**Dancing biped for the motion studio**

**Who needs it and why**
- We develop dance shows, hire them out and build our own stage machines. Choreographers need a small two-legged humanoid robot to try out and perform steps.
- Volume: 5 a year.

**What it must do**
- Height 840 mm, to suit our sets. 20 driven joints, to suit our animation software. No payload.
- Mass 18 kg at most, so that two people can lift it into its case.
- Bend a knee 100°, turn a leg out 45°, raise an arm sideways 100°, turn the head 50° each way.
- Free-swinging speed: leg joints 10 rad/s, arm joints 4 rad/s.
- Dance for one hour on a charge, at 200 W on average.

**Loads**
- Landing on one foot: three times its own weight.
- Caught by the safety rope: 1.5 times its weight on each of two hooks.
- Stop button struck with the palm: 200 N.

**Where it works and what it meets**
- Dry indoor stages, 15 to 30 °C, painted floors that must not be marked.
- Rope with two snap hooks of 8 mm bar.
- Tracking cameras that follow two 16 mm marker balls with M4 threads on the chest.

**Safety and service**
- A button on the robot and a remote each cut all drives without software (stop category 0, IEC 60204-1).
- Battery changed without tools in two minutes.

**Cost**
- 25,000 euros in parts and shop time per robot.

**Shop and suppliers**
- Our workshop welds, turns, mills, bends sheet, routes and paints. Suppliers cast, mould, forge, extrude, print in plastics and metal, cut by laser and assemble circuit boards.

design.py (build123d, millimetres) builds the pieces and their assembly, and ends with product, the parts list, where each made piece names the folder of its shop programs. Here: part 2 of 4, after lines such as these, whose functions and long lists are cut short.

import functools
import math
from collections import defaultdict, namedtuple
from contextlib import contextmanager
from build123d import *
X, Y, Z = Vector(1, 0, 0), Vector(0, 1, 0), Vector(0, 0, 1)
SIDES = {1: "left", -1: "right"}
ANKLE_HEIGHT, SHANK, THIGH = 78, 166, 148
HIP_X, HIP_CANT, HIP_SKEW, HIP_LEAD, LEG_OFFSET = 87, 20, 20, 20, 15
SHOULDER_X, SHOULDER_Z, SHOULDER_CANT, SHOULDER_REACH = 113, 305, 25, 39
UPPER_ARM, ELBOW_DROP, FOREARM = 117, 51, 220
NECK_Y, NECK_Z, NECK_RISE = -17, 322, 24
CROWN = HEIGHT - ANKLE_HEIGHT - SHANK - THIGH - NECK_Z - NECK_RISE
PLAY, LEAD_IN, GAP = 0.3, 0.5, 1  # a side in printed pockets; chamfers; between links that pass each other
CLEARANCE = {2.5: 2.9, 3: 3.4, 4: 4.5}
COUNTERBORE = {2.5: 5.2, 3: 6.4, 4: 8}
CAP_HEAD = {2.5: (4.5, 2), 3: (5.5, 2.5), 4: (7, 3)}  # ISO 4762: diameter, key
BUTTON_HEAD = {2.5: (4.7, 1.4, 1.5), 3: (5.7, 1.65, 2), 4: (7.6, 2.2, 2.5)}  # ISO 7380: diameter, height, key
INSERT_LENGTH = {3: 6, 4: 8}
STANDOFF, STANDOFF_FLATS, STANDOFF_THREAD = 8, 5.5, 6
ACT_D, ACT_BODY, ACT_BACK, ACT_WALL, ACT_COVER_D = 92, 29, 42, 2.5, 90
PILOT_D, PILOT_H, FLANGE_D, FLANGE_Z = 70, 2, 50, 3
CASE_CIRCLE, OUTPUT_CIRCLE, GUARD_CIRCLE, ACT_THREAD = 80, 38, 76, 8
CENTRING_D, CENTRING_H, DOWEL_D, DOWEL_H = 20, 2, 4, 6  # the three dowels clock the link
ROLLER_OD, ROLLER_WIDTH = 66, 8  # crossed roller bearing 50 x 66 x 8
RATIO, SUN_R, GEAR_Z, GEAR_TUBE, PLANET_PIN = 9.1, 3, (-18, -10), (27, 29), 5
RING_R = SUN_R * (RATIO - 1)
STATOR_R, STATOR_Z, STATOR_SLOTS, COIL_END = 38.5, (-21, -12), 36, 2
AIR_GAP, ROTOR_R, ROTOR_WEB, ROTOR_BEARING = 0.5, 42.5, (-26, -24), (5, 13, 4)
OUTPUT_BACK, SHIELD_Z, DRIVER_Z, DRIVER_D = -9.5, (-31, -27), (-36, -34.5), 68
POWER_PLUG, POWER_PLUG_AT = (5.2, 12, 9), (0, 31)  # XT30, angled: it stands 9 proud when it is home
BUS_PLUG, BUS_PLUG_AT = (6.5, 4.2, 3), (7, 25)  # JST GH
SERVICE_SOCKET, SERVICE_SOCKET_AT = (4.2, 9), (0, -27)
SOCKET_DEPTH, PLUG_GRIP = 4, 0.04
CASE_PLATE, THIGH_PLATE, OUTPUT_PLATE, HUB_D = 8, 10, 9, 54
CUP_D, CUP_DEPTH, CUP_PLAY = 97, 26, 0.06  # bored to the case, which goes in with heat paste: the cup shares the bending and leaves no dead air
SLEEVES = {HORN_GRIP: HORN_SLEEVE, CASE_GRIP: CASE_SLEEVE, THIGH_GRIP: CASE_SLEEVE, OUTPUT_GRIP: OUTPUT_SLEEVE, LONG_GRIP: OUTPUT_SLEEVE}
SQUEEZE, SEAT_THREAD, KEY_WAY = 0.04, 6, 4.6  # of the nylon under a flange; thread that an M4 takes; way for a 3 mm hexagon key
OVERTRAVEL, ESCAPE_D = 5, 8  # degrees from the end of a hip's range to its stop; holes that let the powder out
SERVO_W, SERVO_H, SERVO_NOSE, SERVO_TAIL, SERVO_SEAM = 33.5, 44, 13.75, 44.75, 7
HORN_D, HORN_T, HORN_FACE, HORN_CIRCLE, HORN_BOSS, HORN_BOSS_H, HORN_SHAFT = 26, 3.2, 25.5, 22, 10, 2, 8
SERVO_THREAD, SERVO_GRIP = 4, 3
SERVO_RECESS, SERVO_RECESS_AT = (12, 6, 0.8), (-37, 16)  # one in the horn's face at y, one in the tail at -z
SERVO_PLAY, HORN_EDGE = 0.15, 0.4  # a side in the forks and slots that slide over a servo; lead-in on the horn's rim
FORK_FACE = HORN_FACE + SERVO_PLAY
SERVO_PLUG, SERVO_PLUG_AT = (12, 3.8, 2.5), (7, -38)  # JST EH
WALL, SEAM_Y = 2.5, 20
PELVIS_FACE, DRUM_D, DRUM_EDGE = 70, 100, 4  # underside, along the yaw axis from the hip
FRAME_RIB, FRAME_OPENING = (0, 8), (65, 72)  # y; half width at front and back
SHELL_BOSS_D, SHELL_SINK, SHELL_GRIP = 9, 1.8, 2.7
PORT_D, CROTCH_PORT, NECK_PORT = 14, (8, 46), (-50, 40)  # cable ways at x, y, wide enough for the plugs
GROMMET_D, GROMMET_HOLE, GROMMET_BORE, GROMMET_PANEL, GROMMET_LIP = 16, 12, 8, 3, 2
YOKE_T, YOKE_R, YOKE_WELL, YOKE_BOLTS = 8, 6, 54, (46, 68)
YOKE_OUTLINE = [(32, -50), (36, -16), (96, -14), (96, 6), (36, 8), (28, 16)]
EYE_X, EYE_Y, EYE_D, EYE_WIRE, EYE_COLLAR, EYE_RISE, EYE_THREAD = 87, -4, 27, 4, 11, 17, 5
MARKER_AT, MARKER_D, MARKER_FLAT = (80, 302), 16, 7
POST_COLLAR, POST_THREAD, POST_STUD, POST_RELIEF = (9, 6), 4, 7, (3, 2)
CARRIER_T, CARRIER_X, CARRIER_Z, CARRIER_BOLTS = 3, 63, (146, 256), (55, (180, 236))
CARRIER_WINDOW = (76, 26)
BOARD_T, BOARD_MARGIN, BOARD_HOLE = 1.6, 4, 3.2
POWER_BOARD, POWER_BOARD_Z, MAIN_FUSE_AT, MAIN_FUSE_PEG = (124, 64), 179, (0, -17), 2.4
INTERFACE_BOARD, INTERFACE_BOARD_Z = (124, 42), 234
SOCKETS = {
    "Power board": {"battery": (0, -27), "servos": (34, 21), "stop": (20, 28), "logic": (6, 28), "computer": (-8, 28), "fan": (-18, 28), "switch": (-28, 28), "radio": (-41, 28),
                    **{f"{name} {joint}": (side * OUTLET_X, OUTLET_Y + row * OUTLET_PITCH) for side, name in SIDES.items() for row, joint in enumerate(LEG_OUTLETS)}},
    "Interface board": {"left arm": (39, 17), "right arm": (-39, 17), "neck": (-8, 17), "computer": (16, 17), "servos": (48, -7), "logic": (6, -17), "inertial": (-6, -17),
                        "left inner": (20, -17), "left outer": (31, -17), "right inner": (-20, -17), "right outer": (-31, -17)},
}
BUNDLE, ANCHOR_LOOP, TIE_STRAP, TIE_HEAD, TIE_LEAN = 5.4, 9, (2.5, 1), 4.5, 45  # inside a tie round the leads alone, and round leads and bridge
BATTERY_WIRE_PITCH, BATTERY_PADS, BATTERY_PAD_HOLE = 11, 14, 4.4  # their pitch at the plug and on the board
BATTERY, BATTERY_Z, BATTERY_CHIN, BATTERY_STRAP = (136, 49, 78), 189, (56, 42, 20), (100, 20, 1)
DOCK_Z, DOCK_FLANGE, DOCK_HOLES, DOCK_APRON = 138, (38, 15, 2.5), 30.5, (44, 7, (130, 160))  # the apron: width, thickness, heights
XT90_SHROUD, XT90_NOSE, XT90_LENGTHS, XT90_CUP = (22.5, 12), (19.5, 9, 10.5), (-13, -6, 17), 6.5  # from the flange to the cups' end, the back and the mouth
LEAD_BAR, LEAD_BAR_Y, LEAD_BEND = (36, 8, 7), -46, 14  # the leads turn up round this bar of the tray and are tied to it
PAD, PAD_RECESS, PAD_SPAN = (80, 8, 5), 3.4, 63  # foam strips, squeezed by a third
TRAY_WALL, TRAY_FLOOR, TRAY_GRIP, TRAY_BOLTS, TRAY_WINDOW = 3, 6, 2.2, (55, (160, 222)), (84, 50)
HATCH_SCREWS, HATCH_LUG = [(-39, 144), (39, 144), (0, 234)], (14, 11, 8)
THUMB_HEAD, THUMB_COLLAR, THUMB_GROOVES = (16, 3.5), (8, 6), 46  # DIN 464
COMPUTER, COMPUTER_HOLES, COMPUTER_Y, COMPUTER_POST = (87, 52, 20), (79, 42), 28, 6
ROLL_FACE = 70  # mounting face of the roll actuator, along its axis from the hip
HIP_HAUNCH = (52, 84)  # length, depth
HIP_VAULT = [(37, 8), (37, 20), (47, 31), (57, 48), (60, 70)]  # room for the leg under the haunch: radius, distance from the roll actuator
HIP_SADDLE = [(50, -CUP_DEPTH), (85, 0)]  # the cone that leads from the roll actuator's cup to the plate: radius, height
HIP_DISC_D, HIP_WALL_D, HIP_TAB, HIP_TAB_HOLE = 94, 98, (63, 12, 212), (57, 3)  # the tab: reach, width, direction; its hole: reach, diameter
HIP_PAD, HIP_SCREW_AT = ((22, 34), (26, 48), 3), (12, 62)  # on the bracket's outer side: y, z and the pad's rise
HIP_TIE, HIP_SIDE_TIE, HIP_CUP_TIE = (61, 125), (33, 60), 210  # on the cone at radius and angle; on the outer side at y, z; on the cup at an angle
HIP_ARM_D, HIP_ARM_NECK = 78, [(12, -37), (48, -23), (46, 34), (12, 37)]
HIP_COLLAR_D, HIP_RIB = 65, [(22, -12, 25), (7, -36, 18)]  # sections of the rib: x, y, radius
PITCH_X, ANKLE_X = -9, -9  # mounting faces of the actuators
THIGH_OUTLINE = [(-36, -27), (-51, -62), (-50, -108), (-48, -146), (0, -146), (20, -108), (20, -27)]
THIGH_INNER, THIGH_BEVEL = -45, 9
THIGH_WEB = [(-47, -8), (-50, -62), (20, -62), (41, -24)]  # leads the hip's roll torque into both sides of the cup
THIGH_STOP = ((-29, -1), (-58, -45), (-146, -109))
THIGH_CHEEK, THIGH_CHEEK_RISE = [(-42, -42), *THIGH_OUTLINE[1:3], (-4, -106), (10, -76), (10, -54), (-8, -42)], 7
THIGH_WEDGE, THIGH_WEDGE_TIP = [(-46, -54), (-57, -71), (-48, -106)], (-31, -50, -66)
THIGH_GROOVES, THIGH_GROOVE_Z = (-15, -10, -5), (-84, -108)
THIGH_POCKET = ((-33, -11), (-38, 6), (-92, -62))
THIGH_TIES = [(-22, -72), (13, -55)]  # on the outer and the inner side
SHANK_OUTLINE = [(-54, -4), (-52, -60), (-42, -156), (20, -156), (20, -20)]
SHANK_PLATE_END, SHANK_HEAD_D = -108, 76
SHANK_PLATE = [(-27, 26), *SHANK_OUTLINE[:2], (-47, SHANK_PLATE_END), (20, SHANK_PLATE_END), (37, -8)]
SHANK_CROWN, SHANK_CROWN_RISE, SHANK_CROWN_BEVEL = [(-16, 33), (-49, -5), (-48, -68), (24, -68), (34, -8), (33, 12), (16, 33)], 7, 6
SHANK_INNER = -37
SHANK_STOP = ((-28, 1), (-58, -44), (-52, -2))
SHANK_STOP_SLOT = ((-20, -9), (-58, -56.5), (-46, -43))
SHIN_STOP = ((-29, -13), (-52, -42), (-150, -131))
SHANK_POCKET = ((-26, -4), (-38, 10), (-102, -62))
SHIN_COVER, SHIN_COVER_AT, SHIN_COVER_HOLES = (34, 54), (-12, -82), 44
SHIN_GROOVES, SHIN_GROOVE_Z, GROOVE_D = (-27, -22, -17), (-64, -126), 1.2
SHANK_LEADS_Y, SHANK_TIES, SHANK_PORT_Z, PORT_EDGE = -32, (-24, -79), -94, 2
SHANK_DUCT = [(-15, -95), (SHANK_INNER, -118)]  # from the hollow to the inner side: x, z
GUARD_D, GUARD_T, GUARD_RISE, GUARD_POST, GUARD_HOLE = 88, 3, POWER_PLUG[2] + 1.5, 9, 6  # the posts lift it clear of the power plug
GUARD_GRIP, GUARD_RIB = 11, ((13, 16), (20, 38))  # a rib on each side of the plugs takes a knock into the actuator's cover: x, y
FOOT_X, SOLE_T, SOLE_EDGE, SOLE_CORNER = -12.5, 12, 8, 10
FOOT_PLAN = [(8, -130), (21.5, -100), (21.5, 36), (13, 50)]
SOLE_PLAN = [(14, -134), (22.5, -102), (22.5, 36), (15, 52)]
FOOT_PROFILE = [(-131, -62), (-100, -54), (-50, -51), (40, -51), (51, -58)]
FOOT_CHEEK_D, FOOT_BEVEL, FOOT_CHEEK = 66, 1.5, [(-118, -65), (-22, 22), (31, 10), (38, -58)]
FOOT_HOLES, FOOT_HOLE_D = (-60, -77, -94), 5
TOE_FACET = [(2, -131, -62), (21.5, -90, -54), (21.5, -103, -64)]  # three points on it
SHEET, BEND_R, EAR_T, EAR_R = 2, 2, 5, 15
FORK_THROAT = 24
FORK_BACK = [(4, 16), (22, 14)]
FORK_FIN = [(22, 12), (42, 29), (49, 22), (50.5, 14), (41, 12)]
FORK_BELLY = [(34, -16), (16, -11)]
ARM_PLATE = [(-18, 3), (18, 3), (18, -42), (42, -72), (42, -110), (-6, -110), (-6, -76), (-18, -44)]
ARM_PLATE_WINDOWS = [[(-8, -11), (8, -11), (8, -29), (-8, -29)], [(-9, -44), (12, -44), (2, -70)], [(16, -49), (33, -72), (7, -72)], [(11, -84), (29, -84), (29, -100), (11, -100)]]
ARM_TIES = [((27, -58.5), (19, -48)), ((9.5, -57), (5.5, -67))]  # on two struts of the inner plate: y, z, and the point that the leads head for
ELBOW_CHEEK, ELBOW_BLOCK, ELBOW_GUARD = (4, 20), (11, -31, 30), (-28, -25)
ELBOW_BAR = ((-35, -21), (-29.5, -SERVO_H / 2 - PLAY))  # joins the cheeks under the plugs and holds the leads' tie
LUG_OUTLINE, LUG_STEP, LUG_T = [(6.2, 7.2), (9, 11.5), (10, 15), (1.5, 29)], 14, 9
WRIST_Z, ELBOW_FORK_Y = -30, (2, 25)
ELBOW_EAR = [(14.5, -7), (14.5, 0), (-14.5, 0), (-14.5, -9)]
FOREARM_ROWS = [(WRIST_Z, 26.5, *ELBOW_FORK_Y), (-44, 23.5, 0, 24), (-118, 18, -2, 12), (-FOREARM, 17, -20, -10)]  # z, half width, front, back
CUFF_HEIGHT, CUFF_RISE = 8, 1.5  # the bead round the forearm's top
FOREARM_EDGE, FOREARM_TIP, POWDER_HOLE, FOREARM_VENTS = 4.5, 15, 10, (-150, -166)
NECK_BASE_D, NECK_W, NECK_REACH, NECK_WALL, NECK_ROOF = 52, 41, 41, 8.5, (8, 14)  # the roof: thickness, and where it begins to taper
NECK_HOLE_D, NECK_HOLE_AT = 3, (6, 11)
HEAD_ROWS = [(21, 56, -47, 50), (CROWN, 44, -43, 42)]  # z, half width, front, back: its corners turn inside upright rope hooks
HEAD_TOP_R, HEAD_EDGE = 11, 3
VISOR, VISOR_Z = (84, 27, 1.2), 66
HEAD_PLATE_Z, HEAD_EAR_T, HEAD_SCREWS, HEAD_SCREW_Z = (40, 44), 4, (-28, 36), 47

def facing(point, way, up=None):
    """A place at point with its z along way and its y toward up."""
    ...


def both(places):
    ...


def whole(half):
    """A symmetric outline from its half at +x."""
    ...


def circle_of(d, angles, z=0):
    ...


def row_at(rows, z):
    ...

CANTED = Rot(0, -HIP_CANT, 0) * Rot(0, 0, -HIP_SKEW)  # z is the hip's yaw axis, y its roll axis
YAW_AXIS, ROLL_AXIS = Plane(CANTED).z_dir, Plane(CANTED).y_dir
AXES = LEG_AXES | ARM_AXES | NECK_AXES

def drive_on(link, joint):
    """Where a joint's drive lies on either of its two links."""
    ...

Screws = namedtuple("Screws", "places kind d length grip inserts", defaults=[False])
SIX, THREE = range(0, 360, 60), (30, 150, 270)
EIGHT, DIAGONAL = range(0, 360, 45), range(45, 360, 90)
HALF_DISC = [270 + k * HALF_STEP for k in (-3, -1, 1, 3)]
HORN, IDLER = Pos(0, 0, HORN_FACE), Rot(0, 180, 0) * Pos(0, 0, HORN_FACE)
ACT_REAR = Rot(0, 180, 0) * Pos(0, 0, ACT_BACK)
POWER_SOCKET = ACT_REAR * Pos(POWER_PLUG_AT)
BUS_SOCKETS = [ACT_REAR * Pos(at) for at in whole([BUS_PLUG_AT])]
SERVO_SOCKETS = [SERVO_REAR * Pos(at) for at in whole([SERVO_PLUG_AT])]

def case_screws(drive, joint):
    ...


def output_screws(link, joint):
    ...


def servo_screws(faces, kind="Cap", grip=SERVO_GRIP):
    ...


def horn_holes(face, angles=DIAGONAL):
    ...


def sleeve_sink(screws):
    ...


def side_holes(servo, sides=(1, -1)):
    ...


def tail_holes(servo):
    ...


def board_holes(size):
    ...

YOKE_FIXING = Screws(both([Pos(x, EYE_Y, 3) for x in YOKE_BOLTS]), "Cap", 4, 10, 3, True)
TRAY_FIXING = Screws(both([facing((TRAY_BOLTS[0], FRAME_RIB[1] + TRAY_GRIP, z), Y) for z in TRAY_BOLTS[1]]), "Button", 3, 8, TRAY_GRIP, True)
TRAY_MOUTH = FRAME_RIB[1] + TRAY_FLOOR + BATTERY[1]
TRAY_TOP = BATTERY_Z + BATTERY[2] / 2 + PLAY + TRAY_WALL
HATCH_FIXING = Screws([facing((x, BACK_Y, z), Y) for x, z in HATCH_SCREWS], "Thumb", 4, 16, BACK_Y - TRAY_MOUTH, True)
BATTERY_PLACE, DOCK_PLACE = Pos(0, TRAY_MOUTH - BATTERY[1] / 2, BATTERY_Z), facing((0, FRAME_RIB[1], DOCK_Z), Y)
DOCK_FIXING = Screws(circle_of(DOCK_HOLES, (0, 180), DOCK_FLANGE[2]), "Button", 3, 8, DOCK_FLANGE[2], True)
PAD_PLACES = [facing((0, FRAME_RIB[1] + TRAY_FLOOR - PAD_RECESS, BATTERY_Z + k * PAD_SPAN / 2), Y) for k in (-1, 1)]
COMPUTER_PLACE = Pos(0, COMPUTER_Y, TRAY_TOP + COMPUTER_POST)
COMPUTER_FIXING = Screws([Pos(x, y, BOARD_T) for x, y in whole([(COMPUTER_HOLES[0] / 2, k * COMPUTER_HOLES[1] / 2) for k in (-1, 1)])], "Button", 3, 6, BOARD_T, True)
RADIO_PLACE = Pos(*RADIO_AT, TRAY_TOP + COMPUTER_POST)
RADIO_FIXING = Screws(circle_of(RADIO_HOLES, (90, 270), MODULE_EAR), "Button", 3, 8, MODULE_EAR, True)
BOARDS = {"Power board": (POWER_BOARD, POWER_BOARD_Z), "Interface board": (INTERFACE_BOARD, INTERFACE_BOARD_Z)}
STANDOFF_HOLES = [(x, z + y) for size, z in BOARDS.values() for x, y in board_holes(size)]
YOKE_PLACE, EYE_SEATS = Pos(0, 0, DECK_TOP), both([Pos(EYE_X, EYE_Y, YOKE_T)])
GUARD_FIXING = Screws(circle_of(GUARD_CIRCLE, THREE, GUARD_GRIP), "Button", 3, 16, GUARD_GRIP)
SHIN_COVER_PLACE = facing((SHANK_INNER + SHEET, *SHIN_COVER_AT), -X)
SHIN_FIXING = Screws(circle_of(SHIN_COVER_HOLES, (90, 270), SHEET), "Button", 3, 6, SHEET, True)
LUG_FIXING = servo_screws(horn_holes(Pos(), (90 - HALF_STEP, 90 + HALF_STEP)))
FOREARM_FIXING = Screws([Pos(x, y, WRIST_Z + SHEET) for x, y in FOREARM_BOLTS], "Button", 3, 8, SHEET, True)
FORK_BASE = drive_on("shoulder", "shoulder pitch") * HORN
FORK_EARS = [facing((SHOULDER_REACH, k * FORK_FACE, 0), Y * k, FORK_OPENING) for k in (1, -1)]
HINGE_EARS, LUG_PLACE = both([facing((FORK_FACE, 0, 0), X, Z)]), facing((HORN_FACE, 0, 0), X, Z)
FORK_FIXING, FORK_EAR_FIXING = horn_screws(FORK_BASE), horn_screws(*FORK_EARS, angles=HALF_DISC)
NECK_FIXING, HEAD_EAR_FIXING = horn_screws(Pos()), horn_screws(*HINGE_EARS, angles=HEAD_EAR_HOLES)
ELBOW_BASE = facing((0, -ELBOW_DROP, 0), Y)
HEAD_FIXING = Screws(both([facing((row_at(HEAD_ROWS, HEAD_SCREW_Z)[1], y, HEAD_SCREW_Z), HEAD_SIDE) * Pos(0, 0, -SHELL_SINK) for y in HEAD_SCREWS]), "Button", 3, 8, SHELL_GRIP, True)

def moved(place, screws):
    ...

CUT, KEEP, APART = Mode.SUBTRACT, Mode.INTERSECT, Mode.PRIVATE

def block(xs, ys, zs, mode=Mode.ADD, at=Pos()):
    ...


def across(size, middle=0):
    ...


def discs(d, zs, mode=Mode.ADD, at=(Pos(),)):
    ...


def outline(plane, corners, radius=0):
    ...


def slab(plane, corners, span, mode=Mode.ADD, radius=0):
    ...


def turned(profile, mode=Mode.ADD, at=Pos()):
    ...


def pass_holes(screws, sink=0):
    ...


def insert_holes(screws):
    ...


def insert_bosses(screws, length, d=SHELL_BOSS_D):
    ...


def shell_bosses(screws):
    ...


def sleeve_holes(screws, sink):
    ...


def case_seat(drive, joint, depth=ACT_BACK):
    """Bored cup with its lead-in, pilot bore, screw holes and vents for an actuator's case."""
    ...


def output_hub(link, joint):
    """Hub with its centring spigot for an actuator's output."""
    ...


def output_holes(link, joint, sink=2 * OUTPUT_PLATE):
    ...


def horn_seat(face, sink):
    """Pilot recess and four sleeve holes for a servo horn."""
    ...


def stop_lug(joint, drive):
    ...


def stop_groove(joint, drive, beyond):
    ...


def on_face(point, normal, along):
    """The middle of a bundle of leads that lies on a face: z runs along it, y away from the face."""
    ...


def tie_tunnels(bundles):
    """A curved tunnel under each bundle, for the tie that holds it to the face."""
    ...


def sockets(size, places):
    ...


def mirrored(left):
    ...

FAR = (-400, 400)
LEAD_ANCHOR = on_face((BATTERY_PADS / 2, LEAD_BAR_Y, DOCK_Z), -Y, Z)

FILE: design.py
def make_lifting_yoke():
    with BuildPart() as yoke:
        with BuildSketch() as plan:
            Polygon(*whole(YOKE_OUTLINE), align=None)
            fillet(plan.vertices(), YOKE_R)
            with Locations((0, NECK_Y)):
                Circle(YOKE_WELL / 2, mode=CUT)
        extrude(amount=YOKE_T)
        chamfer(yoke.edges().group_by(Axis.Z)[-1], LEAD_IN)
        pass_holes(YOKE_FIXING, YOKE_T)
        with Locations(*EYE_SEATS):
            Hole(EYE_THREAD / 2)  # M5
    return yoke.part


def post_profile():
    """Half of the marker post, from its middle to one tip: collar, relief and M4 stud."""
    (collar, length), (neck, relief) = POST_COLLAR, POST_RELIEF
    stud, face, tip = POST_THREAD / 2, length / 2, length / 2 + POST_STUD
    return [(collar / 2, face), (neck / 2, face), (neck / 2, face + relief), (stud, face + relief), (stud, tip - LEAD_IN), (stud - LEAD_IN, tip), (0, tip)]


def make_marker_post():
    with BuildPart() as post:
        with BuildSketch(Plane.XZ):
            Polygon(*post_profile(), *[(r, -z) for r, z in reversed(post_profile())], align=None)
        revolve(axis=Axis.Z)
    return post.part


def carrier_blank():
    with BuildSketch() as blank:
        with Locations((0, sum(CARRIER_Z) / 2)):
            RectangleRounded(2 * CARRIER_X, CARRIER_Z[1] - CARRIER_Z[0], 4)
        with Locations(*[(0, z) for _, z in BOARDS.values()]):
            RectangleRounded(*CARRIER_WINDOW, 6, mode=CUT)
        with Locations(*whole([(CARRIER_BOLTS[0], z) for z in CARRIER_BOLTS[1]])):
            Circle(CLEARANCE[3] / 2, mode=CUT)
    return blank.sketch


def make_carrier_plate():
    with BuildPart() as plate:
        extrude(carrier_blank(), amount=CARRIER_T)
        with Locations(*STANDOFF_HOLES):
            Hole(3 / 2)  # M3
    return plate.part


def make_battery_tray():
    width, height = BATTERY[0] + 2 * PLAY, BATTERY[2] + 2 * PLAY
    with BuildPart() as tray:
        with BuildSketch(Plane.XZ.offset(-TRAY_MOUTH)):
            with Locations((0, BATTERY_Z)):
                RectangleRounded(width + 2 * TRAY_WALL, height + 2 * TRAY_WALL, 5)
        extrude(amount=TRAY_MOUTH - FRAME_RIB[1])
        for x, z in HATCH_SCREWS:
            block(across(HATCH_LUG[0], x), (TRAY_MOUTH - HATCH_LUG[2], TRAY_MOUTH), across(HATCH_LUG[1], z))
        block(across(DOCK_APRON[0]), (FRAME_RIB[1] - DOCK_APRON[1], FRAME_RIB[1]), DOCK_APRON[2])
        block(across(LEAD_BAR[0]), (LEAD_BAR_Y, FRAME_RIB[1]), across(LEAD_BAR[2], DOCK_Z))
        block(across(XT90_SHROUD[0] + GAP), (LEAD_BAR_Y + LEAD_BAR[1], FRAME_RIB[1]), (0, DOCK_Z + (XT90_SHROUD[1] + GAP) / 2), CUT)  # open below, for the plug on its leads
        tie_tunnels(both([LEAD_ANCHOR]))
        insert_holes(moved(DOCK_PLACE, DOCK_FIXING))
        block(across(COMPUTER[0]), (FRAME_RIB[0] + 2, FRAME_RIB[1]), (TRAY_TOP - TRAY_WALL, TRAY_TOP))  # shelf for the computer
        for screws in (moved(COMPUTER_PLACE, COMPUTER_FIXING), moved(RADIO_PLACE, RADIO_FIXING)):
            insert_bosses(screws, COMPUTER_POST + 1, 7.5)
        with BuildSketch(Plane.XZ.offset(-TRAY_MOUTH)):
            with Locations((0, BATTERY_Z)):
                RectangleRounded(width, height, 2)
        extrude(amount=BATTERY[1], mode=CUT)
        chamfer(tray.faces().sort_by(Axis.Y)[-1].inner_wires()[0].edges(), LEAD_IN)
        with BuildSketch(Plane.XZ.offset(-TRAY_MOUTH)):
            with Locations((0, BATTERY_Z)):
                RectangleRounded(*TRAY_WINDOW, 8)
        extrude(amount=TRAY_MOUTH, mode=CUT)
        block(across(BATTERY_CHIN[0] + 2 * GAP), (TRAY_MOUTH - BATTERY[1], TRAY_MOUTH), (0, BATTERY_Z), CUT)  # the chin runs here, so the pack goes in one way up
        for place in PAD_PLACES:
            block(across(PAD[0] + GAP), across(PAD[1] + GAP), (0, PAD_RECESS), CUT, place)
        pass_holes(TRAY_FIXING, TRAY_FLOOR)
        discs(HATCH_FIXING.d + 1, (-HATCH_FIXING.length - GAP, 0), CUT, HATCH_FIXING.places)
    return tray.part


def pad_blank():
    with BuildSketch() as blank:
        RectangleRounded(*PAD[:2], 2)
    return blank.sketch


def make_battery_pad():
    with BuildPart() as pad:
        extrude(pad_blank(), amount=PAD[2])
    return pad.part


def bare_board(size):
    with BuildSketch() as board:
        Rectangle(*size)
        with Locations(*board_holes(size)):
            Circle(BOARD_HOLE / 2, mode=CUT)
    return board.sketch


def make_power_board():
    with BuildPart() as board:
        extrude(bare_board(POWER_BOARD), amount=BOARD_T)
        with Locations(MAIN_FUSE_AT):
            Hole(MAIN_FUSE_PEG / 2)
        with Locations(SOCKETS["Power board"]["battery"]), GridLocations(BATTERY_PADS, 0, 2, 1):
            Hole(BATTERY_PAD_HOLE / 2)
    return board.part


def make_interface_board():
    with BuildPart() as board:
        extrude(bare_board(INTERFACE_BOARD), amount=BOARD_T)
    return board.part


# ---------------------------------------------------------------- legs

HIP_PLATE_Z = (PELVIS_FACE - GAP - OUTPUT_PLATE, PELVIS_FACE - GAP)
THIGH_FACE = PITCH_X + THIGH_PLATE
OUTER_PLATE = (THIGH_FACE + GAP, THIGH_FACE + GAP + OUTPUT_PLATE)
ROLL_SEAT = (CANTED.inverse() * drive_on("hip", "hip roll")).position
# The two roll screws behind the hip arm's plate lie captive in side pockets, and the key reaches them through the plate
ROLL_FIXING, POCKET_WAY = output_screws("hip arm", "hip roll"), ROLL_AXIS.cross(Z).normalized()
ROLL_OPEN, ROLL_POCKETED = (ROLL_FIXING._replace(places=sorted(ROLL_FIXING.places, key=lambda p: p.position.X)[part]) for part in (slice(4), slice(4, 6)))
HIP_SIDE = ROLL_SEAT.X + HIP_WALL_D / 2
SADDLE_SLOPE = Vector(HIP_SADDLE[1][0] - HIP_SADDLE[0][0], 0, CUP_DEPTH)
HIP_ANCHORS = [drive_on("hip", "hip roll") * Rot(0, 0, HIP_TIE[1]) * on_face((HIP_TIE[0], 0, row_at(HIP_SADDLE, HIP_TIE[0])[1]), Y.cross(SADDLE_SLOPE), -Y),
               CANTED * on_face((HIP_SIDE, *HIP_SIDE_TIE), X, -Y),
               drive_on("hip", "hip roll") * Rot(0, 0, HIP_CUP_TIE) * on_face((HIP_WALL_D / 2, 0, CASE_PLATE / 2), X, Z)]
HIP_SCREW = Screws([CANTED * facing((HIP_SIDE, *HIP_SCREW_AT), X)], "Bright", 3, 5, 0, True)
THIGH_ANCHORS = [on_face((THIGH_FACE + THIGH_CHEEK_RISE, *THIGH_TIES[0]), X, -Z), on_face((THIGH_INNER, *THIGH_TIES[1]), -X, -Y - Z)]
SHANK_ANCHORS = [on_face((OUTER_PLATE[1] + rise, SHANK_LEADS_Y, z), X, -Z) for z, rise in zip(SHANK_TIES, (SHANK_CROWN_RISE, 0))]
SHANK_PORT = facing((OUTER_PLATE[1], SHANK_LEADS_Y, SHANK_PORT_Z), -X)
DUCT_START, DUCT_END = (Vector(x, SHANK_LEADS_Y, z) for x, z in SHANK_DUCT)


@functools.cache
def make_left_hip_bracket():
    roll, wall, (under, top) = drive_on("hip", "hip roll"), ROLL_SEAT.Y - CASE_PLATE, HIP_PLATE_Z
    sides, (length, depth), side_view = across(HIP_WALL_D, ROLL_SEAT.X), HIP_HAUNCH, Plane(CANTED * Plane.YZ.location)
    with BuildPart() as haunch:
        slab(side_view, [(wall - length, under), (wall, under), (wall, under - depth)], sides)
        turned([(0, HIP_VAULT[0][1]), *HIP_VAULT, (0, HIP_VAULT[-1][1])], CUT, roll)
    with BuildPart() as bracket:
        add(haunch.part)
        slab(side_view, [(wall - length, under), (wall, under), (wall, -HIP_WALL_D), (ROLL_SEAT.Y + CUP_DEPTH, -HIP_WALL_D), (ROLL_SEAT.Y + CUP_DEPTH, top), (wall - length, top)], sides)
        with BuildSketch(Plane(CANTED * facing(ROLL_SEAT, -Y))):
            Circle(HIP_WALL_D / 2)
            Rectangle(HIP_WALL_D, top - ROLL_SEAT.Z, align=(Align.CENTER, Align.MIN))
        extrude(amount=FAR[1], both=True, mode=KEEP)
        turned([*HIP_SADDLE, (HIP_SADDLE[1][0], -CUP_DEPTH)], CUT, roll)
        with BuildSketch(Plane(CANTED).offset(under)):
            Circle(HIP_DISC_D / 2)
            with PolarLocations(HIP_TAB[0] / 2, 1, HIP_TAB[2]):
                RectangleRounded(*HIP_TAB[:2], 4)
        extrude(amount=OUTPUT_PLATE)
        discs(HIP_TAB_HOLE[1], across(2 * HIP_TAB[1]), CUT, [CANTED * Rot(0, 0, HIP_TAB[2]) * facing((HIP_TAB_HOLE[0], 0, (under + top) / 2), Y)])
        block((HIP_SIDE - GAP, HIP_SIDE + HIP_PAD[2]), *HIP_PAD[:2], at=CANTED)
        insert_holes(HIP_SCREW)
        tie_tunnels(HIP_ANCHORS)
        stop_groove("hip yaw", drive_on("hip", "hip yaw"), LEAD_IN)
        stop_groove("hip roll", roll, length)
        case_seat(roll, "hip roll")
        screws = case_screws(roll, "hip roll")
        discs(sleeve_sink(screws), (0, length), CUT, screws.places)
        output_hub("hip", "hip yaw")
        output_holes("hip", "hip yaw", depth)
    return bracket.part


def make_right_hip_bracket():
    return mirrored(make_left_hip_bracket())


@functools.cache
def make_left_hip_arm():
    pitch, inside = drive_on("hip arm", "hip pitch"), Plane.YZ.offset(LEG_OFFSET + OUTER_PLATE[0])
    pocket = ROLL_FIXING.length + ROLL_FIXING.d + GAP
    with BuildPart() as arm:
        for rise in (CASE_PLATE + GAP, CASE_PLATE + GAP + OUTPUT_PLATE + GAP):
            with BuildSketch(Plane(AXES["hip roll"].drive).offset(rise)):
                Circle(HIP_COLLAR_D / 2)
        for x, y, radius in HIP_RIB:
            with BuildSketch(Plane(facing((x, y, 0), -Y))):
                Circle(radius)
        loft(ruled=True)
        with BuildSketch(inside):
            Circle(HIP_ARM_D / 2)
            Polygon(*HIP_ARM_NECK, align=None)
        extrude(amount=OUTPUT_PLATE)
        output_hub("hip arm", "hip roll")
        stop_lug("hip roll", AXES["hip roll"].drive)
        discs(CUP_D + 2 * GAP, (-ACT_BACK, THIGH_PLATE + GAP), CUT, [pitch])
        swung_back = Rot(OVERTRAVEL - AXES["hip pitch"].span[0], 0, 0)
        slab(Plane(swung_back * inside.location), THIGH_WEB, (FAR[0], 0), CUT)  # the thigh stops on this face
        output_hub("hip arm", "hip pitch")
        output_holes("hip arm", "hip pitch", HIP_COLLAR_D / 2)
        output_holes("hip arm", "hip roll", pocket)
        discs(sleeve_sink(ROLL_FIXING), (0, ROLL_FACE / 2), CUT, ROLL_OPEN.places)
        discs(KEY_WAY, (0, 2 * ROLL_FACE), CUT, ROLL_FIXING.places)
        for seat in ROLL_POCKETED.places:
            block(across(sleeve_sink(ROLL_FIXING)), (0, HUB_D / 2), (0, pocket), CUT, facing(seat.position, -ROLL_AXIS, POCKET_WAY))
    return arm.part


def make_right_hip_arm():
    return mirrored(make_left_hip_arm())


def stop_block(xs, ys, zs, dimple=0):
    """A chamfered pad on the front of a leg link."""
    with BuildPart(mode=APART) as stop:
        block(xs, ys, zs)
        chamfer(stop.faces().sort_by(Axis.Y)[0].edges(), 1.5)
        if dimple:
            discs(dimple, (-2, 1), CUT, [facing((sum(xs) / 2, ys[0], zs[1] - 8), -Y)])
    add(stop.part)


@functools.cache
def make_left_thigh():
    drives = {joint: drive_on("thigh", joint) for joint in ("hip pitch", "knee")}
    bevelled = [(y + THIGH_BEVEL * (y < 0), z) for y, z in THIGH_OUTLINE]
    with BuildPart() as thigh:
        loft([outline(Plane.YZ.offset(x), corners) for x, corners in ((THIGH_INNER, bevelled), (THIGH_INNER + THIGH_BEVEL, THIGH_OUTLINE))], ruled=True)
        slab(Plane.YZ, THIGH_OUTLINE, (THIGH_INNER + THIGH_BEVEL, THIGH_FACE))
        slab(Plane.YZ, THIGH_CHEEK, (THIGH_FACE, THIGH_FACE + THIGH_CHEEK_RISE))
        chamfer(thigh.faces().sort_by(Axis.X)[-1].edges(), 2)
        discs(CUP_D, (-CUP_DEPTH, THIGH_PLATE), at=drives.values())
        slab(Plane.YZ, THIGH_WEB, (PITCH_X - CUP_DEPTH, THIGH_FACE))
        loft([Vertex(*THIGH_WEDGE_TIP), outline(Plane.YZ.offset(THIGH_FACE), THIGH_WEDGE)], ruled=True)
        for x in THIGH_GROOVES:
            block(across(GROOVE_D, x), (FAR[0], THIGH_OUTLINE[2][0] + GROOVE_D / 2), THIGH_GROOVE_Z, CUT)
        stop_block(*THIGH_STOP, COUNTERBORE[3])
        block(*THIGH_POCKET, CUT)
        discs(ESCAPE_D, (-THIGH, 0), CUT, [Pos(*(sum(ends) / 2 for ends in THIGH_POCKET[:2]))])
        tie_tunnels(THIGH_ANCHORS)
        for joint, drive in drives.items():
            case_seat(drive, joint)
    return thigh.part


def make_right_thigh():
    return mirrored(make_left_thigh())

@functools.cache
def make_left_shank():
    knee, ankle = drive_on("shank", "knee"), drive_on("shank", "ankle")
    with BuildPart() as shank:
        slab(Plane.YZ, SHANK_OUTLINE, (SHANK_INNER, OUTER_PLATE[0]))
        chamfer(shank.faces().sort_by(Axis.X)[0].edges().sort_by(Axis.Y)[:2], 4)
        block((ANKLE_X + CASE_PLATE, FAR[1]), FAR, (FAR[0], SHANK_PLATE_END), CUT)  # the foot's cheek swings here
        stop_block(*SHANK_STOP)
        block(*SHANK_STOP_SLOT, CUT)
        stop_block(*SHIN_STOP, CLEARANCE[4])
        discs(CUP_D + 2 * GAP, FAR, CUT, [knee])
        with BuildSketch(Plane.YZ.offset(OUTER_PLATE[0])):
            Circle(SHANK_HEAD_D / 2)
            Polygon(*SHANK_PLATE, align=None)
        extrude(amount=OUTPUT_PLATE)
        extrude(outline(Plane.YZ.offset(OUTER_PLATE[1]), SHANK_CROWN), amount=SHANK_CROWN_RISE, dir=X)
        chamfer(shank.faces().sort_by(Axis.X)[-1].edges(), SHANK_CROWN_BEVEL)
        discs(CUP_D, (-CUP_DEPTH, CASE_PLATE), at=[ankle])
        block(*SHANK_POCKET, CUT)
        with BuildSketch(Plane.YZ.offset(SHANK_INNER)):
            with Locations(SHIN_COVER_AT):
                RectangleRounded(*(size + 2 * PLAY for size in SHIN_COVER), 3)
        extrude(amount=SHEET, mode=CUT)
        insert_holes(moved(SHIN_COVER_PLACE, SHIN_FIXING))
        discs(ESCAPE_D, (SHANK_INNER - SHANK_POCKET[0][0], 0), CUT, [SHIN_COVER_PLACE * p for p in circle_of(2 * ESCAPE_D, (90, 270))])
        top, bottom = (Vector(0, row_at([(z, y) for y, z in SHANK_OUTLINE], z)[1], z) for z in SHIN_GROOVE_Z)
        discs(GROOVE_D, (0, (top - bottom).length), CUT, [facing(bottom + X * x, top - bottom) for x in SHIN_GROOVES])
        tie_tunnels(SHANK_ANCHORS)
        discs(PORT_D, (0, OUTER_PLATE[1] - DUCT_START.X), CUT, [SHANK_PORT])
        fillet(shank.edges(Select.LAST).group_by(Axis.X)[-1], PORT_EDGE)
        discs(PORT_D, (0, FAR[1]), CUT, [facing(DUCT_START, DUCT_END - DUCT_START)])
        case_seat(ankle, "ankle")
        output_hub("shank", "knee")
        output_holes("shank", "knee")
    return shank.part


def make_right_shank():
    return mirrored(make_left_shank())


def make_shin_cover():
    with BuildPart() as cover:
        with BuildSketch():
            RectangleRounded(*SHIN_COVER, 3)
        extrude(amount=SHEET)
        pass_holes(SHIN_FIXING)
    return cover.part


def make_ankle_guard():
    with BuildPart() as guard:
        discs(GUARD_D, (GUARD_RISE, GUARD_RISE + GUARD_T))
        fillet(guard.edges().group_by(Axis.Z)[-1], GUARD_T - 0.5)
        discs(GUARD_POST, (0, GUARD_RISE), at=circle_of(GUARD_CIRCLE, THREE))
        for side in SIDES:
            block([side * x for x in GUARD_RIB[0]], GUARD_RIB[1], (PLAY, GUARD_RISE))
        pass_holes(GUARD_FIXING, GUARD_T)
        Hole(GUARD_HOLE / 2)
    return guard.part


SOLE_PLACE = Pos(FOOT_X, 0, SOLE_T - ANKLE_HEIGHT)


@functools.cache
def make_left_foot():
    under = SOLE_T - ANKLE_HEIGHT
    with BuildPart() as cheek:
        with BuildSketch(Plane.YZ.offset(ANKLE_X + CASE_PLATE + GAP)):
            Circle(FOOT_CHEEK_D / 2)
            Polygon(*FOOT_CHEEK, align=None)
        extrude(amount=OUTPUT_PLATE)
        chamfer(cheek.faces().sort_by(Axis.X)[-1].edges().sort_by(Axis.Z)[1:], FOOT_BEVEL)
    with BuildPart() as foot:
        slab(Plane.YZ, [(FOOT_PROFILE[0][0], under), *FOOT_PROFILE, (FOOT_PROFILE[-1][0], under)], FAR)
        for side in (1, -1):
            a, b, c = (Vector(FOOT_X + side * x, y, z) for x, y, z in TOE_FACET)
            split(bisect_by=Plane(a, z_dir=(c - a).cross(b - a) * side), keep=Keep.BOTTOM)
        add(cheek.part)
        slab(Plane(SOLE_PLACE), whole(FOOT_PLAN), FAR, KEEP, 5)
        discs(FOOT_HOLE_D, (4, ANKLE_HEIGHT), CUT, [SOLE_PLACE * Pos(0, y) for y in FOOT_HOLES])
        output_hub("foot", "ankle")
        output_holes("foot", "ankle")
    return foot.part


def make_right_foot():
    return mirrored(make_left_foot())


def make_sole():
    with BuildPart() as sole:
        with BuildSketch() as plan:
            Polygon(*whole(SOLE_PLAN), align=None)
            fillet(plan.vertices(), SOLE_CORNER)
        extrude(amount=-SOLE_T)
        fillet(sole.edges().group_by(Axis.Z)[0], SOLE_EDGE)  # the foot rolls on this edge in place of an ankle roll joint
    return sole.part


# ---------------------------------------------------------------- arms

ARM_ANCHORS = [on_face((-SERVO_W / 2 - SHEET, *at), -X, Vector(0, *toward) - Vector(0, *at)) for at, toward in ARM_TIES]
ELBOW_ANCHOR = on_face((0, sum(ELBOW_BAR[0]) / 2, ELBOW_BAR[1][0]), -Z, X)


@functools.cache
def make_left_shoulder_fork():
    on_xz = lambda place, x: ((place * Pos(x, 0)).position.X, (place * Pos(x, 0)).position.Z)
    base = sorted((on_xz(FORK_BASE, k * (EAR_R - 1)) for k in (1, -1)), key=lambda p: p[1])
    tips = sorted((on_xz(FORK_EARS[0], k * EAR_R) for k in (1, -1)), key=lambda p: -p[1])
    throat, outside = SHOULDER_REACH - FORK_THROAT, FORK_FACE + EAR_T
    with BuildPart() as fork:
        slab(Plane.XZ, [*base, *FORK_BACK, *tips, *FORK_BELLY], across(2 * outside), radius=1.5)
        slab(Plane.YX, whole([(EAR_R - 3, -8), (outside, throat - 2), (outside, FAR[1])]), FAR, KEEP)
        slab(Plane.YX, whole([(FORK_FACE - 3, throat), (FORK_FACE, throat + 3), (FORK_FACE, FAR[1])]), FAR, CUT)
        horn_seat(FORK_BASE, SHOULDER_REACH)
        for ear in FORK_EARS:
            discs(HORN_BOSS + PLAY, across(4 * EAR_T), CUT, [ear])
            block(across(4 * EAR_R), across(1), across(1), CUT, ear * Rot(45, 0, 0))  # lead-in
        slab(Plane.XZ, FORK_FIN, (FORK_FACE, outside), radius=1.5)
        sleeve_holes(FORK_EAR_FIXING, EAR_T)
    return fork.part


def make_right_shoulder_fork():
    return mirrored(make_left_shoulder_fork())


def make_zero_lug():
    with BuildPart() as lug:
        slab(Plane.XY, whole(LUG_OUTLINE), (0, LUG_T), radius=1)
        block(FAR, (0, LUG_STEP), (SERVO_GRIP, LUG_T), CUT)
        pass_holes(LUG_FIXING)
    return lug.part


def arm_plate_blank():
    holes = [p.position for joint in ("shoulder roll", "arm twist") for p in side_holes(drive_on("upper arm", joint), [1])]
    with BuildSketch() as blank:
        add(outline(Plane.XY, ARM_PLATE, 4))
        for window in ARM_PLATE_WINDOWS:
            add(outline(Plane.XY, window, 2.5), mode=CUT)
        with Locations(*[(p.Y, p.Z) for p in holes]):
            Circle(CLEARANCE[2.5] / 2, mode=CUT)
    return blank.sketch


def make_arm_plate():
    with BuildPart() as plate:
        extrude(arm_plate_blank(), amount=SHEET)
    return plate.part


def make_elbow_bracket():
    """Built round the elbow servo, in that servo's coordinates."""
    inside, outside, top, floor = SERVO_W / 2 + SERVO_PLAY, SERVO_W / 2 + SERVO_GRIP, -ELBOW_DROP, -SERVO_TAIL - PLAY
    (end, half), (block_half, block_end, block_out), (guard_end, guard_out) = ELBOW_CHEEK, ELBOW_BLOCK, ELBOW_GUARD
    with BuildPart() as bracket:
        slab(Plane.YZ, [(top, guard_out), (guard_end, guard_out), (guard_end + 2, -half), (end, -half), (end, half), (top, half + 4)], across(2 * outside), radius=2)
        slab(Plane.XY, whole([(inside, floor), (inside, end - 1), (inside + 1, end + 1)]), FAR, CUT)
        slab(Plane.XY, whole([(block_half, top - 2), (block_half, block_end - 6), (block_half - 5, block_end)]), (SERVO_H / 2 + PLAY, block_out), radius=1.5)
        block(across(2 * outside), *ELBOW_BAR)
        horn_seat(ELBOW_BASE, EAR_T)
        pass_holes(servo_screws(side_holes(Pos())))
        tie_tunnels([ELBOW_ANCHOR])
    return bracket.part


def elbow_ear(root):
    """One ear of the elbow fork, from the end of its bend at y = root up to the elbow's axis."""
    front, back = ELBOW_FORK_Y
    with BuildSketch() as ear:
        Polygon((front, root), (back, root), (back, root + 6), *ELBOW_EAR, (front, root + 6), align=None)
        fillet(ear.vertices().filter_by(lambda v: v.Y > root + 1), 2)
        Circle(HORN_BOSS / 2 + PLAY, mode=CUT)
        with Locations(*horn_holes(Pos(), HALF_DISC)):
            Circle(CLEARANCE[2.5] / 2, mode=CUT)
    return ear.sketch


EAR_ROOT = WRIST_Z + SHEET + BEND_R


def make_elbow_fork():
    with BuildPart() as fork:
        with BuildSketch(Plane.XZ.offset(-ELBOW_FORK_Y[1])):
            RectangleRounded(2 * (FORK_FACE + SHEET), -2 * WRIST_Z, BEND_R + SHEET)
            RectangleRounded(2 * FORK_FACE, -2 * (WRIST_Z + SHEET), BEND_R, mode=CUT)
        extrude(amount=ELBOW_FORK_Y[1] - ELBOW_FORK_Y[0])
        split(bisect_by=Plane.XY.offset(EAR_ROOT), keep=Keep.BOTTOM)
        for x in (FORK_FACE, -FORK_FACE - SHEET):
            extrude(Plane.YZ.offset(x) * elbow_ear(EAR_ROOT), amount=SHEET, dir=X)
        pass_holes(FOREARM_FIXING)
    return fork.part


def forearm_section(z, wall=0):
    _, half, front, back = row_at(FOREARM_ROWS, z)
    return outline(Plane.XY.offset(z), whole([(half - wall, front + wall), (half - wall, back - wall)]), FOREARM_EDGE - wall)


def make_forearm():
    levels = [row[0] for row in FOREARM_ROWS]
    with BuildPart() as cuff:
        extrude(forearm_section(WRIST_Z, -CUFF_RISE), amount=CUFF_HEIGHT, dir=-Z)
        fillet(cuff.edges().filter_by(Plane.XY), CUFF_RISE - PLAY)
    with BuildPart() as forearm:
        loft([forearm_section(z) for z in levels], ruled=True)
        add(cuff.part)
        with BuildSketch(Plane.XZ):  # the round tip
            with Locations((0, FOREARM_TIP + 2 - FOREARM)):
                Rectangle(4 * FOREARM_TIP, 2 * FOREARM_TIP, align=(Align.CENTER, Align.MAX))
                Circle(FOREARM_TIP + 1.8, mode=CUT)
        extrude(amount=FAR[1], both=True, mode=CUT)
        loft([forearm_section(z, WALL) for z in (*levels[1:3], FOREARM_TIP - FOREARM)], ruled=True, mode=CUT)
        discs(POWDER_HOLE, (levels[1] - 1, WRIST_Z), CUT, [Pos(0, sum(ELBOW_FORK_Y) / 2)])
        for z in FOREARM_VENTS:
            discs(3, FAR, CUT, [facing((0, sum(row_at(FOREARM_ROWS, z)[2:]) / 2, z), X)])
        insert_holes(FOREARM_FIXING)
    return forearm.part


# ---------------------------------------------------------------- neck and head

def neck_top_screws():
    return servo_screws([p for p in side_holes(drive_on("neck", "neck pitch")) if p.position.Z > NECK_RISE], "Button")


def make_neck_bracket():
    low, high = across(SERVO_W, NECK_RISE)
    front, roof = -SERVO_NOSE - PLAY, high + NECK_ROOF[0]
    with BuildPart() as bracket:
        discs(NECK_BASE_D, (0, low - PLAY))
        chamfer(bracket.edges().filter_by(GeomType.CIRCLE), LEAD_IN)
        slab(Plane.YZ, [(front - NECK_WALL, 2), (front, 2), (front, high), (NECK_REACH - 1, high), (NECK_REACH, high + 1), (NECK_REACH, high + SERVO_GRIP),
                        (NECK_ROOF[1], roof), (front - NECK_WALL / 2, roof), (front - NECK_WALL, roof - NECK_WALL / 2)], across(NECK_W))
        turned([(NECK_BASE_D / 2, 0), (NECK_BASE_D, 0), (NECK_BASE_D, low), (NECK_BASE_D / 2, low)], CUT)
        horn_seat(Pos(), EAR_T)
        discs(CLEARANCE[3], (low, FAR[1]), CUT, horn_holes(Pos()))  # ways for the key
        pass_holes(neck_top_screws(), NECK_ROOF[0])
        discs(NECK_HOLE_D, across(2 * NECK_HOLE_D), CUT, [facing((NECK_HOLE_AT[0], front - NECK_WALL, NECK_HOLE_AT[1]), Y)])
    return bracket.part


def make_head_fork():
    low, high = HEAD_PLATE_Z
    reach = row_at(HEAD_ROWS, HEAD_SCREW_Z)[1] - 7
    with BuildPart() as fork:
        with BuildSketch(Plane.XY.offset(low)):
            with Locations((0, sum(HEAD_SCREWS) / 2)):
                RectangleRounded(2 * (HORN_FACE + 10), HEAD_SCREWS[1] - HEAD_SCREWS[0], 2)
                RectangleRounded(2 * (HORN_FACE - 8), HEAD_SCREWS[1] - HEAD_SCREWS[0] - 30, 6, mode=CUT)
        extrude(amount=high - low)
        for y in HEAD_SCREWS:  # cross bars that reach the shell's sides
            block(across(2 * reach), across(SHELL_BOSS_D + 2, y), (low - 2, HEAD_SCREW_Z + 4))
        insert_bosses(HEAD_FIXING, 8)
        for ear in HINGE_EARS:
            with BuildSketch(Plane(ear)):
                Circle(EAR_R)
                Polygon(*whole([(EAR_R, 0), (EAR_R + 5, low + 1)]), align=None)
                Circle((HORN_BOSS + PLAY) / 2, mode=CUT)
                Polygon(*whole([(HORN_BOSS / 2 + 0.6, -EAR_R), ((HORN_BOSS + PLAY) / 2, 0)]), align=None, mode=CUT)
            extrude(amount=HEAD_EAR_T)
            slab(Plane(ear * Plane.YZ.location), [(3 - EAR_R, 0), (-EAR_R, 0), (-EAR_R, 3)], across(2 * EAR_R), CUT)  # lead-in
        sleeve_holes(HEAD_EAR_FIXING, HEAD_EAR_T)
    return fork.part


def head_body(wall=0):
    plan = lambda z, half, front, back: outline(Plane.XY.offset(z), whole([(half - wall, front + wall), (half - wall, back - wall)]))
    with BuildPart() as body:
        loft([plan(*HEAD_ROWS[0]), plan(*row_at(HEAD_ROWS, CROWN - wall))], ruled=True)
        fillet(body.edges().group_by(Axis.Z)[-1].filter_by(lambda e: abs(e.center().X) > 1), HEAD_TOP_R - wall)
        if not wall:
            ends = body.faces().sort_by(Axis.Y)
            fillet([e for face in (ends[0], ends[-1]) for e in face.edges().sort_by(Axis.Z)[1:]], HEAD_EDGE)
    return body.part


def make_head_shell():
    (z0, _, y0, _), (z1, _, y1, _) = HEAD_ROWS
    with BuildPart() as head:
        add(head_body())
        add(head_body(WALL), mode=CUT)
        with BuildSketch(Plane(facing((0, row_at(HEAD_ROWS, VISOR_Z)[2], VISOR_Z), (0, z0 - z1, y1 - y0)))):
            RectangleRounded(*VISOR[:2], 4)
        extrude(amount=VISOR[2], both=True, mode=CUT)
        shell_bosses(HEAD_FIXING)
    return head.part


# ---------------------------------------------------------------- the bought leg actuator, part by part

BEARING_Z = (PILOT_H - ROLLER_WIDTH, PILOT_H)
PLANETS = circle_of(RING_R + SUN_R, THREE)


def ring(outer, inner, zs):
    with BuildPart() as part:
        discs(outer, zs)
        discs(inner, zs, CUT)
    return part.part


def make_actuator_housing():
    rim, pilot, seat, wall = ACT_D / 2, PILOT_D / 2, ROLLER_OD / 2, -ACT_THREAD - 1
    with BuildPart() as housing:
        turned([(seat, PILOT_H), (pilot - LEAD_IN, PILOT_H), (pilot, PILOT_H - LEAD_IN), (pilot, 0), (rim - LEAD_IN, 0), (rim, -LEAD_IN), (rim, LEAD_IN - ACT_BODY), (rim - LEAD_IN, -ACT_BODY),
                (rim - ACT_WALL, -ACT_BODY), (rim - ACT_WALL, wall), (GEAR_TUBE[1], wall), (GEAR_TUBE[1], STATOR_Z[0]), (GEAR_TUBE[0], STATOR_Z[0]), (GEAR_TUBE[0], BEARING_Z[0] - 1),
                (seat - 2.5, BEARING_Z[0] - 1), (seat - 2.5, BEARING_Z[0]), (seat, BEARING_Z[0])])
        discs(4, (-ACT_THREAD, 0), CUT, circle_of(CASE_CIRCLE, SIX))
    return housing.part


def race(seat, way):
    """A ring of the crossed roller bearing; the row of rollers is the ridge on the inner one"""
    track, middle = (FLANGE_D + ROLLER_OD) / 4 + way * 0.05, sum(BEARING_Z) / 2
    with BuildPart() as part:
        turned([(seat, BEARING_Z[0]), (track, BEARING_Z[0]), (track, middle - 2), (track + 2, middle), (track, middle + 2), (track, BEARING_Z[1]), (seat, BEARING_Z[1])])
    return part.part


def make_actuator_outer_race():
    return race(ROLLER_OD / 2, 1)


def make_actuator_inner_race():
    return race(FLANGE_D / 2, -1)


def make_actuator_output():  # planet carrier and flange
    with BuildPart() as output:
        discs(FLANGE_D, (OUTPUT_BACK, FLANGE_Z))
        discs(DOWEL_D, (0, DOWEL_H), at=circle_of(OUTPUT_CIRCLE, THREE, FLANGE_Z))
        chamfer(output.edges().group_by(Axis.Z)[-1], LEAD_IN)
        discs(FLANGE_D + 3, (OUTPUT_BACK, BEARING_Z[0]))
        discs(PLANET_PIN, (GEAR_Z[0], OUTPUT_BACK), at=PLANETS)
        discs(CENTRING_D, (FLANGE_Z - CENTRING_H - LEAD_IN, FLANGE_Z), CUT)
        discs(ROTOR_BEARING[1], (OUTPUT_BACK, OUTPUT_BACK + ROTOR_BEARING[2]), CUT)
        discs(4, (-ACT_THREAD, 0), CUT, circle_of(OUTPUT_CIRCLE, SIX, FLANGE_Z))
    return output.part


def make_actuator_ring_gear():  # at its pitch circle
    return ring(2 * GEAR_TUBE[0], 2 * RING_R, GEAR_Z)


def make_actuator_planet():  # at its pitch circle
    return ring(RING_R - SUN_R - 0.2, PLANET_PIN, GEAR_Z)


def make_actuator_stator():
    with BuildPart() as stator:
        with BuildSketch(Plane.XY.offset(STATOR_Z[0])):
            Circle(STATOR_R)
            Circle(GEAR_TUBE[1], mode=CUT)
        extrude(amount=STATOR_Z[1] - STATOR_Z[0])
        with BuildSketch(Plane.XY.offset(STATOR_Z[0] - COIL_END)):
            with PolarLocations((STATOR_R + GEAR_TUBE[1]) / 2 + 0.5, STATOR_SLOTS):
                Rectangle(6, 4.4)  # coils
        extrude(amount=STATOR_Z[1] - STATOR_Z[0] + 2 * COIL_END)
    return stator.part


def make_actuator_rotor():  # bell with magnets, shaft, sun and encoder magnet
    shaft, magnets, top, nose, end = ROTOR_BEARING[0] / 2 - 0.02, STATOR_R + AIR_GAP, STATOR_Z[1], OUTPUT_BACK + ROTOR_BEARING[2] - LEAD_IN, SHIELD_Z[0] - 1.5
    with BuildPart() as rotor:
        turned([(0, nose), (shaft, nose), (shaft, OUTPUT_BACK - 0.1), (SUN_R, OUTPUT_BACK - 0.1), (SUN_R, GEAR_Z[0] - 1), (8, GEAR_Z[0] - 1), (8, ROTOR_WEB[1]), (magnets, ROTOR_WEB[1]), (magnets, top), (ROTOR_R, top),
                (ROTOR_R, ROTOR_WEB[0]), (SUN_R, ROTOR_WEB[0]), (SUN_R, SHIELD_Z[1] + 0.1), (shaft, SHIELD_Z[1] + 0.1), (shaft, end), (0, end)])
        discs(18, ROTOR_WEB, CUT, circle_of(48, SIX))
    return rotor.part


def make_actuator_rotor_bearing():  # 695
    return ring(ROTOR_BEARING[1], ROTOR_BEARING[0], (0, ROTOR_BEARING[2]))


def make_actuator_shield():
    with BuildPart() as shield:
        discs(ACT_D - 2 * ACT_WALL, (-ACT_BODY, SHIELD_Z[1]))
        discs(ROTOR_BEARING[1] + 6, SHIELD_Z)
        discs(ROTOR_BEARING[1], SHIELD_Z, CUT)
        discs(20, SHIELD_Z, CUT, circle_of(54, SIX))
    return shield.part


def make_actuator_driver():  # board with the encoder chip and six transistors
    with BuildPart() as driver:
        discs(DRIVER_D, DRIVER_Z)
        for place in (Pos(), *circle_of(46, SIX)):
            block(across(6), across(5), (DRIVER_Z[1], DRIVER_Z[1] + 1), at=place)
    return driver.part


def make_actuator_cover():
    rim, posts = ACT_COVER_D / 2, [ACT_REAR * p for p in circle_of(GUARD_CIRCLE, THREE)]
    with BuildPart() as cover:
        turned([(0, -ACT_BACK), (rim - 2, -ACT_BACK), (rim, 2 - ACT_BACK), (rim, -ACT_BODY), (rim - ACT_WALL, -ACT_BODY), (rim - ACT_WALL, 2 - ACT_BACK), (0, 2 - ACT_BACK)])
        block(across(26), (20, 39), (-ACT_BACK, DRIVER_Z[0]))  # socket blocks
        block(*(across(size + 4) for size in SERVICE_SOCKET), (-ACT_BACK - DRIVER_Z[0], 0), at=ACT_REAR * Pos(SERVICE_SOCKET_AT))
        discs(7, (-ACT_THREAD, 0), at=posts)
        discs(3, (-STANDOFF_THREAD, 0), CUT, posts)
        sockets(POWER_PLUG, [POWER_SOCKET])
        sockets(BUS_PLUG, BUS_SOCKETS)
        sockets(SERVICE_SOCKET, [ACT_REAR * Pos(SERVICE_SOCKET_AT)])
    return cover.part


# ---------------------------------------------------------------- other bought parts

def make_servo_case():
    with BuildPart() as case:
        block(across(SERVO_W), (-SERVO_TAIL, SERVO_NOSE), across(SERVO_H))
        chamfer(case.edges().filter_by(Axis.Z), 2)
        for z in (-SERVO_SEAM, SERVO_SEAM):  # seams between the front, middle and back case
            with BuildSketch(Plane.XY.offset(z)):
                with Locations((0, (SERVO_NOSE - SERVO_TAIL) / 2)):
                    Rectangle(2 * SERVO_W, 2 * SERVO_TAIL)
                    RectangleRounded(SERVO_W - 0.6, SERVO_NOSE + SERVO_TAIL - 0.6, 4, mode=CUT)
            extrude(amount=0.2, both=True, mode=CUT)
        for face in (Pos(0, SERVO_RECESS_AT[0], SERVO_H / 2), facing((0, -SERVO_TAIL, -SERVO_RECESS_AT[1]), -Y)):
            slab(Plane(face), whole([(SERVO_RECESS[0] / 2, y) for y in across(SERVO_RECESS[1])]), (-SERVO_RECESS[2], 0), CUT, 1.5)
        discs(HORN_SHAFT + 0.1, (-10, 0), CUT, [HORN, IDLER])
        discs(2.5, (-SERVO_THREAD, 0), CUT, side_holes(Pos()) + tail_holes(Pos()))
        sockets(SERVO_PLUG, SERVO_SOCKETS)
    return case.part


def make_servo_horn():
    """Horn or idler with its shaft; z = 0 is the face."""
    with BuildPart() as horn:
        discs(HORN_D, (-HORN_T, 0))
        chamfer(horn.edges().group_by(Axis.Z)[-1], HORN_EDGE)
        discs(HORN_BOSS, (0, HORN_BOSS_H))
        chamfer(horn.edges().group_by(Axis.Z)[-1], LEAD_IN)
        discs(HORN_SHAFT, (-9.9, 0))
        discs(2.5, (-HORN_T, 0), CUT, horn_holes(Pos(), EIGHT))
    return horn.part


def make_plug(size):
    with BuildPart() as plug:
        block(across(size[0]), across(size[1]), (-SOCKET_DEPTH, size[2]))
        chamfer(plug.edges().filter_by(Axis.Z).group_by(Axis.Y)[0], 1)  # key
    return plug.part


def make_cable_tie(loop):
    width, thickness = TIE_STRAP
    with BuildPart() as tie:
        discs(loop + 2 * thickness, across(width))
        block(across(TIE_HEAD), (0, loop / 2 + TIE_HEAD - 1), across(TIE_HEAD))
        discs(loop, across(TIE_HEAD), CUT)
    return tie.part


def make_grommet():
    with BuildPart() as grommet:
        discs(GROMMET_D, (0, GROMMET_LIP), at=[Pos(), Pos(0, 0, -GROMMET_PANEL - GROMMET_LIP)])
        discs(GROMMET_HOLE, (-GROMMET_PANEL, 0))
        Hole(GROMMET_BORE / 2)
    return grommet.part


def make_sleeve(length):
    size = SLEEVES[length]
    with BuildPart() as sleeve:
        discs(size.hole + size.knurl, (-length, 0))
        chamfer(sleeve.edges().group_by(Axis.Z)[0], size.rim / 5)
        discs(size.flange, (-size.rim, 0))
        Hole(size.bore / 2)
    return sleeve.part


def make_thumb_screw():
    (head, height), (collar, rise) = THUMB_HEAD, THUMB_COLLAR
    with BuildPart() as screw:
        with BuildSketch(Plane.XY.offset(rise)):
            Circle(head / 2)
            with PolarLocations(head / 2, THUMB_GROOVES):
                Rectangle(0.6, 0.6, rotation=45, mode=CUT)
        extrude(amount=height)
        discs(collar, (0, rise))
        discs(HATCH_FIXING.d, (-HATCH_FIXING.length, 0))
    return screw.part


def make_cap_screw(d, length):
    head, key = CAP_HEAD[d]
    with BuildPart() as screw:
        discs(head, (0, d))
        discs(d, (-length, 0))
        with BuildSketch(Plane.XY.offset(d)):
            RegularPolygon(key / 2, 6, major_radius=False)
        extrude(amount=-0.55 * d, mode=CUT)
    return screw.part


def make_button_screw(d, length):
    head, height, key = BUTTON_HEAD[d]
    with BuildPart() as screw:
        turned([(0, -length), (d / 2, -length), (d / 2, 0), (head / 2, 0), (head / 2, 0.3 * height), (0.7 * key, height), (0, height)])
        with BuildSketch(Plane.XY.offset(height)):
            RegularPolygon(key / 2, 6, major_radius=False)
        extrude(amount=-0.7 * height, mode=CUT)
    return screw.part


def make_insert(d):
    return ring(d + 1, d, (-INSERT_LENGTH[d], 0))


def make_standoff():
    with BuildPart() as standoff:
        with BuildSketch():
            RegularPolygon(STANDOFF_FLATS / 2, 6, major_radius=False)
        extrude(amount=STANDOFF)
        discs(3, (-STANDOFF_THREAD, 0))
        discs(3, (STANDOFF - STANDOFF_THREAD, STANDOFF), CUT)
    return standoff.part


def make_eye_bolt():
    with BuildPart() as bolt:
        turned([(0, -YOKE_T), (EYE_THREAD / 2, -YOKE_T), (EYE_THREAD / 2, 0), (EYE_COLLAR / 2, 0), (EYE_COLLAR / 2, 2), (EYE_WIRE - 1, 5.5), (0, 5.5)])
        with Locations(Pos(0, 0, EYE_RISE) * Rot(90, 0, 90)):
            Torus((EYE_D - EYE_WIRE) / 2, EYE_WIRE / 2)
    return bolt.part


def make_marker_ball():
    with BuildPart() as ball:
        with Locations((0, 0, MARKER_FLAT)):
            Sphere(MARKER_D / 2)
        split(bisect_by=Plane.XY)
        discs(POST_THREAD, (0, POST_STUD + 1), CUT)
    return ball.part


def xt90(size, zs, mode=Mode.ADD, at=Pos(), more=0):
    """The connector's section, with the two bevels that key it."""
    x, y, key = (size[0] + more) / 2, (size[1] + more) / 2, size[1] / 4
    slab(Plane(at), [(-x, -y), (x - key, -y), (x, key - y), (x, y - key), (x - key, y), (-x, y)], zs, mode)
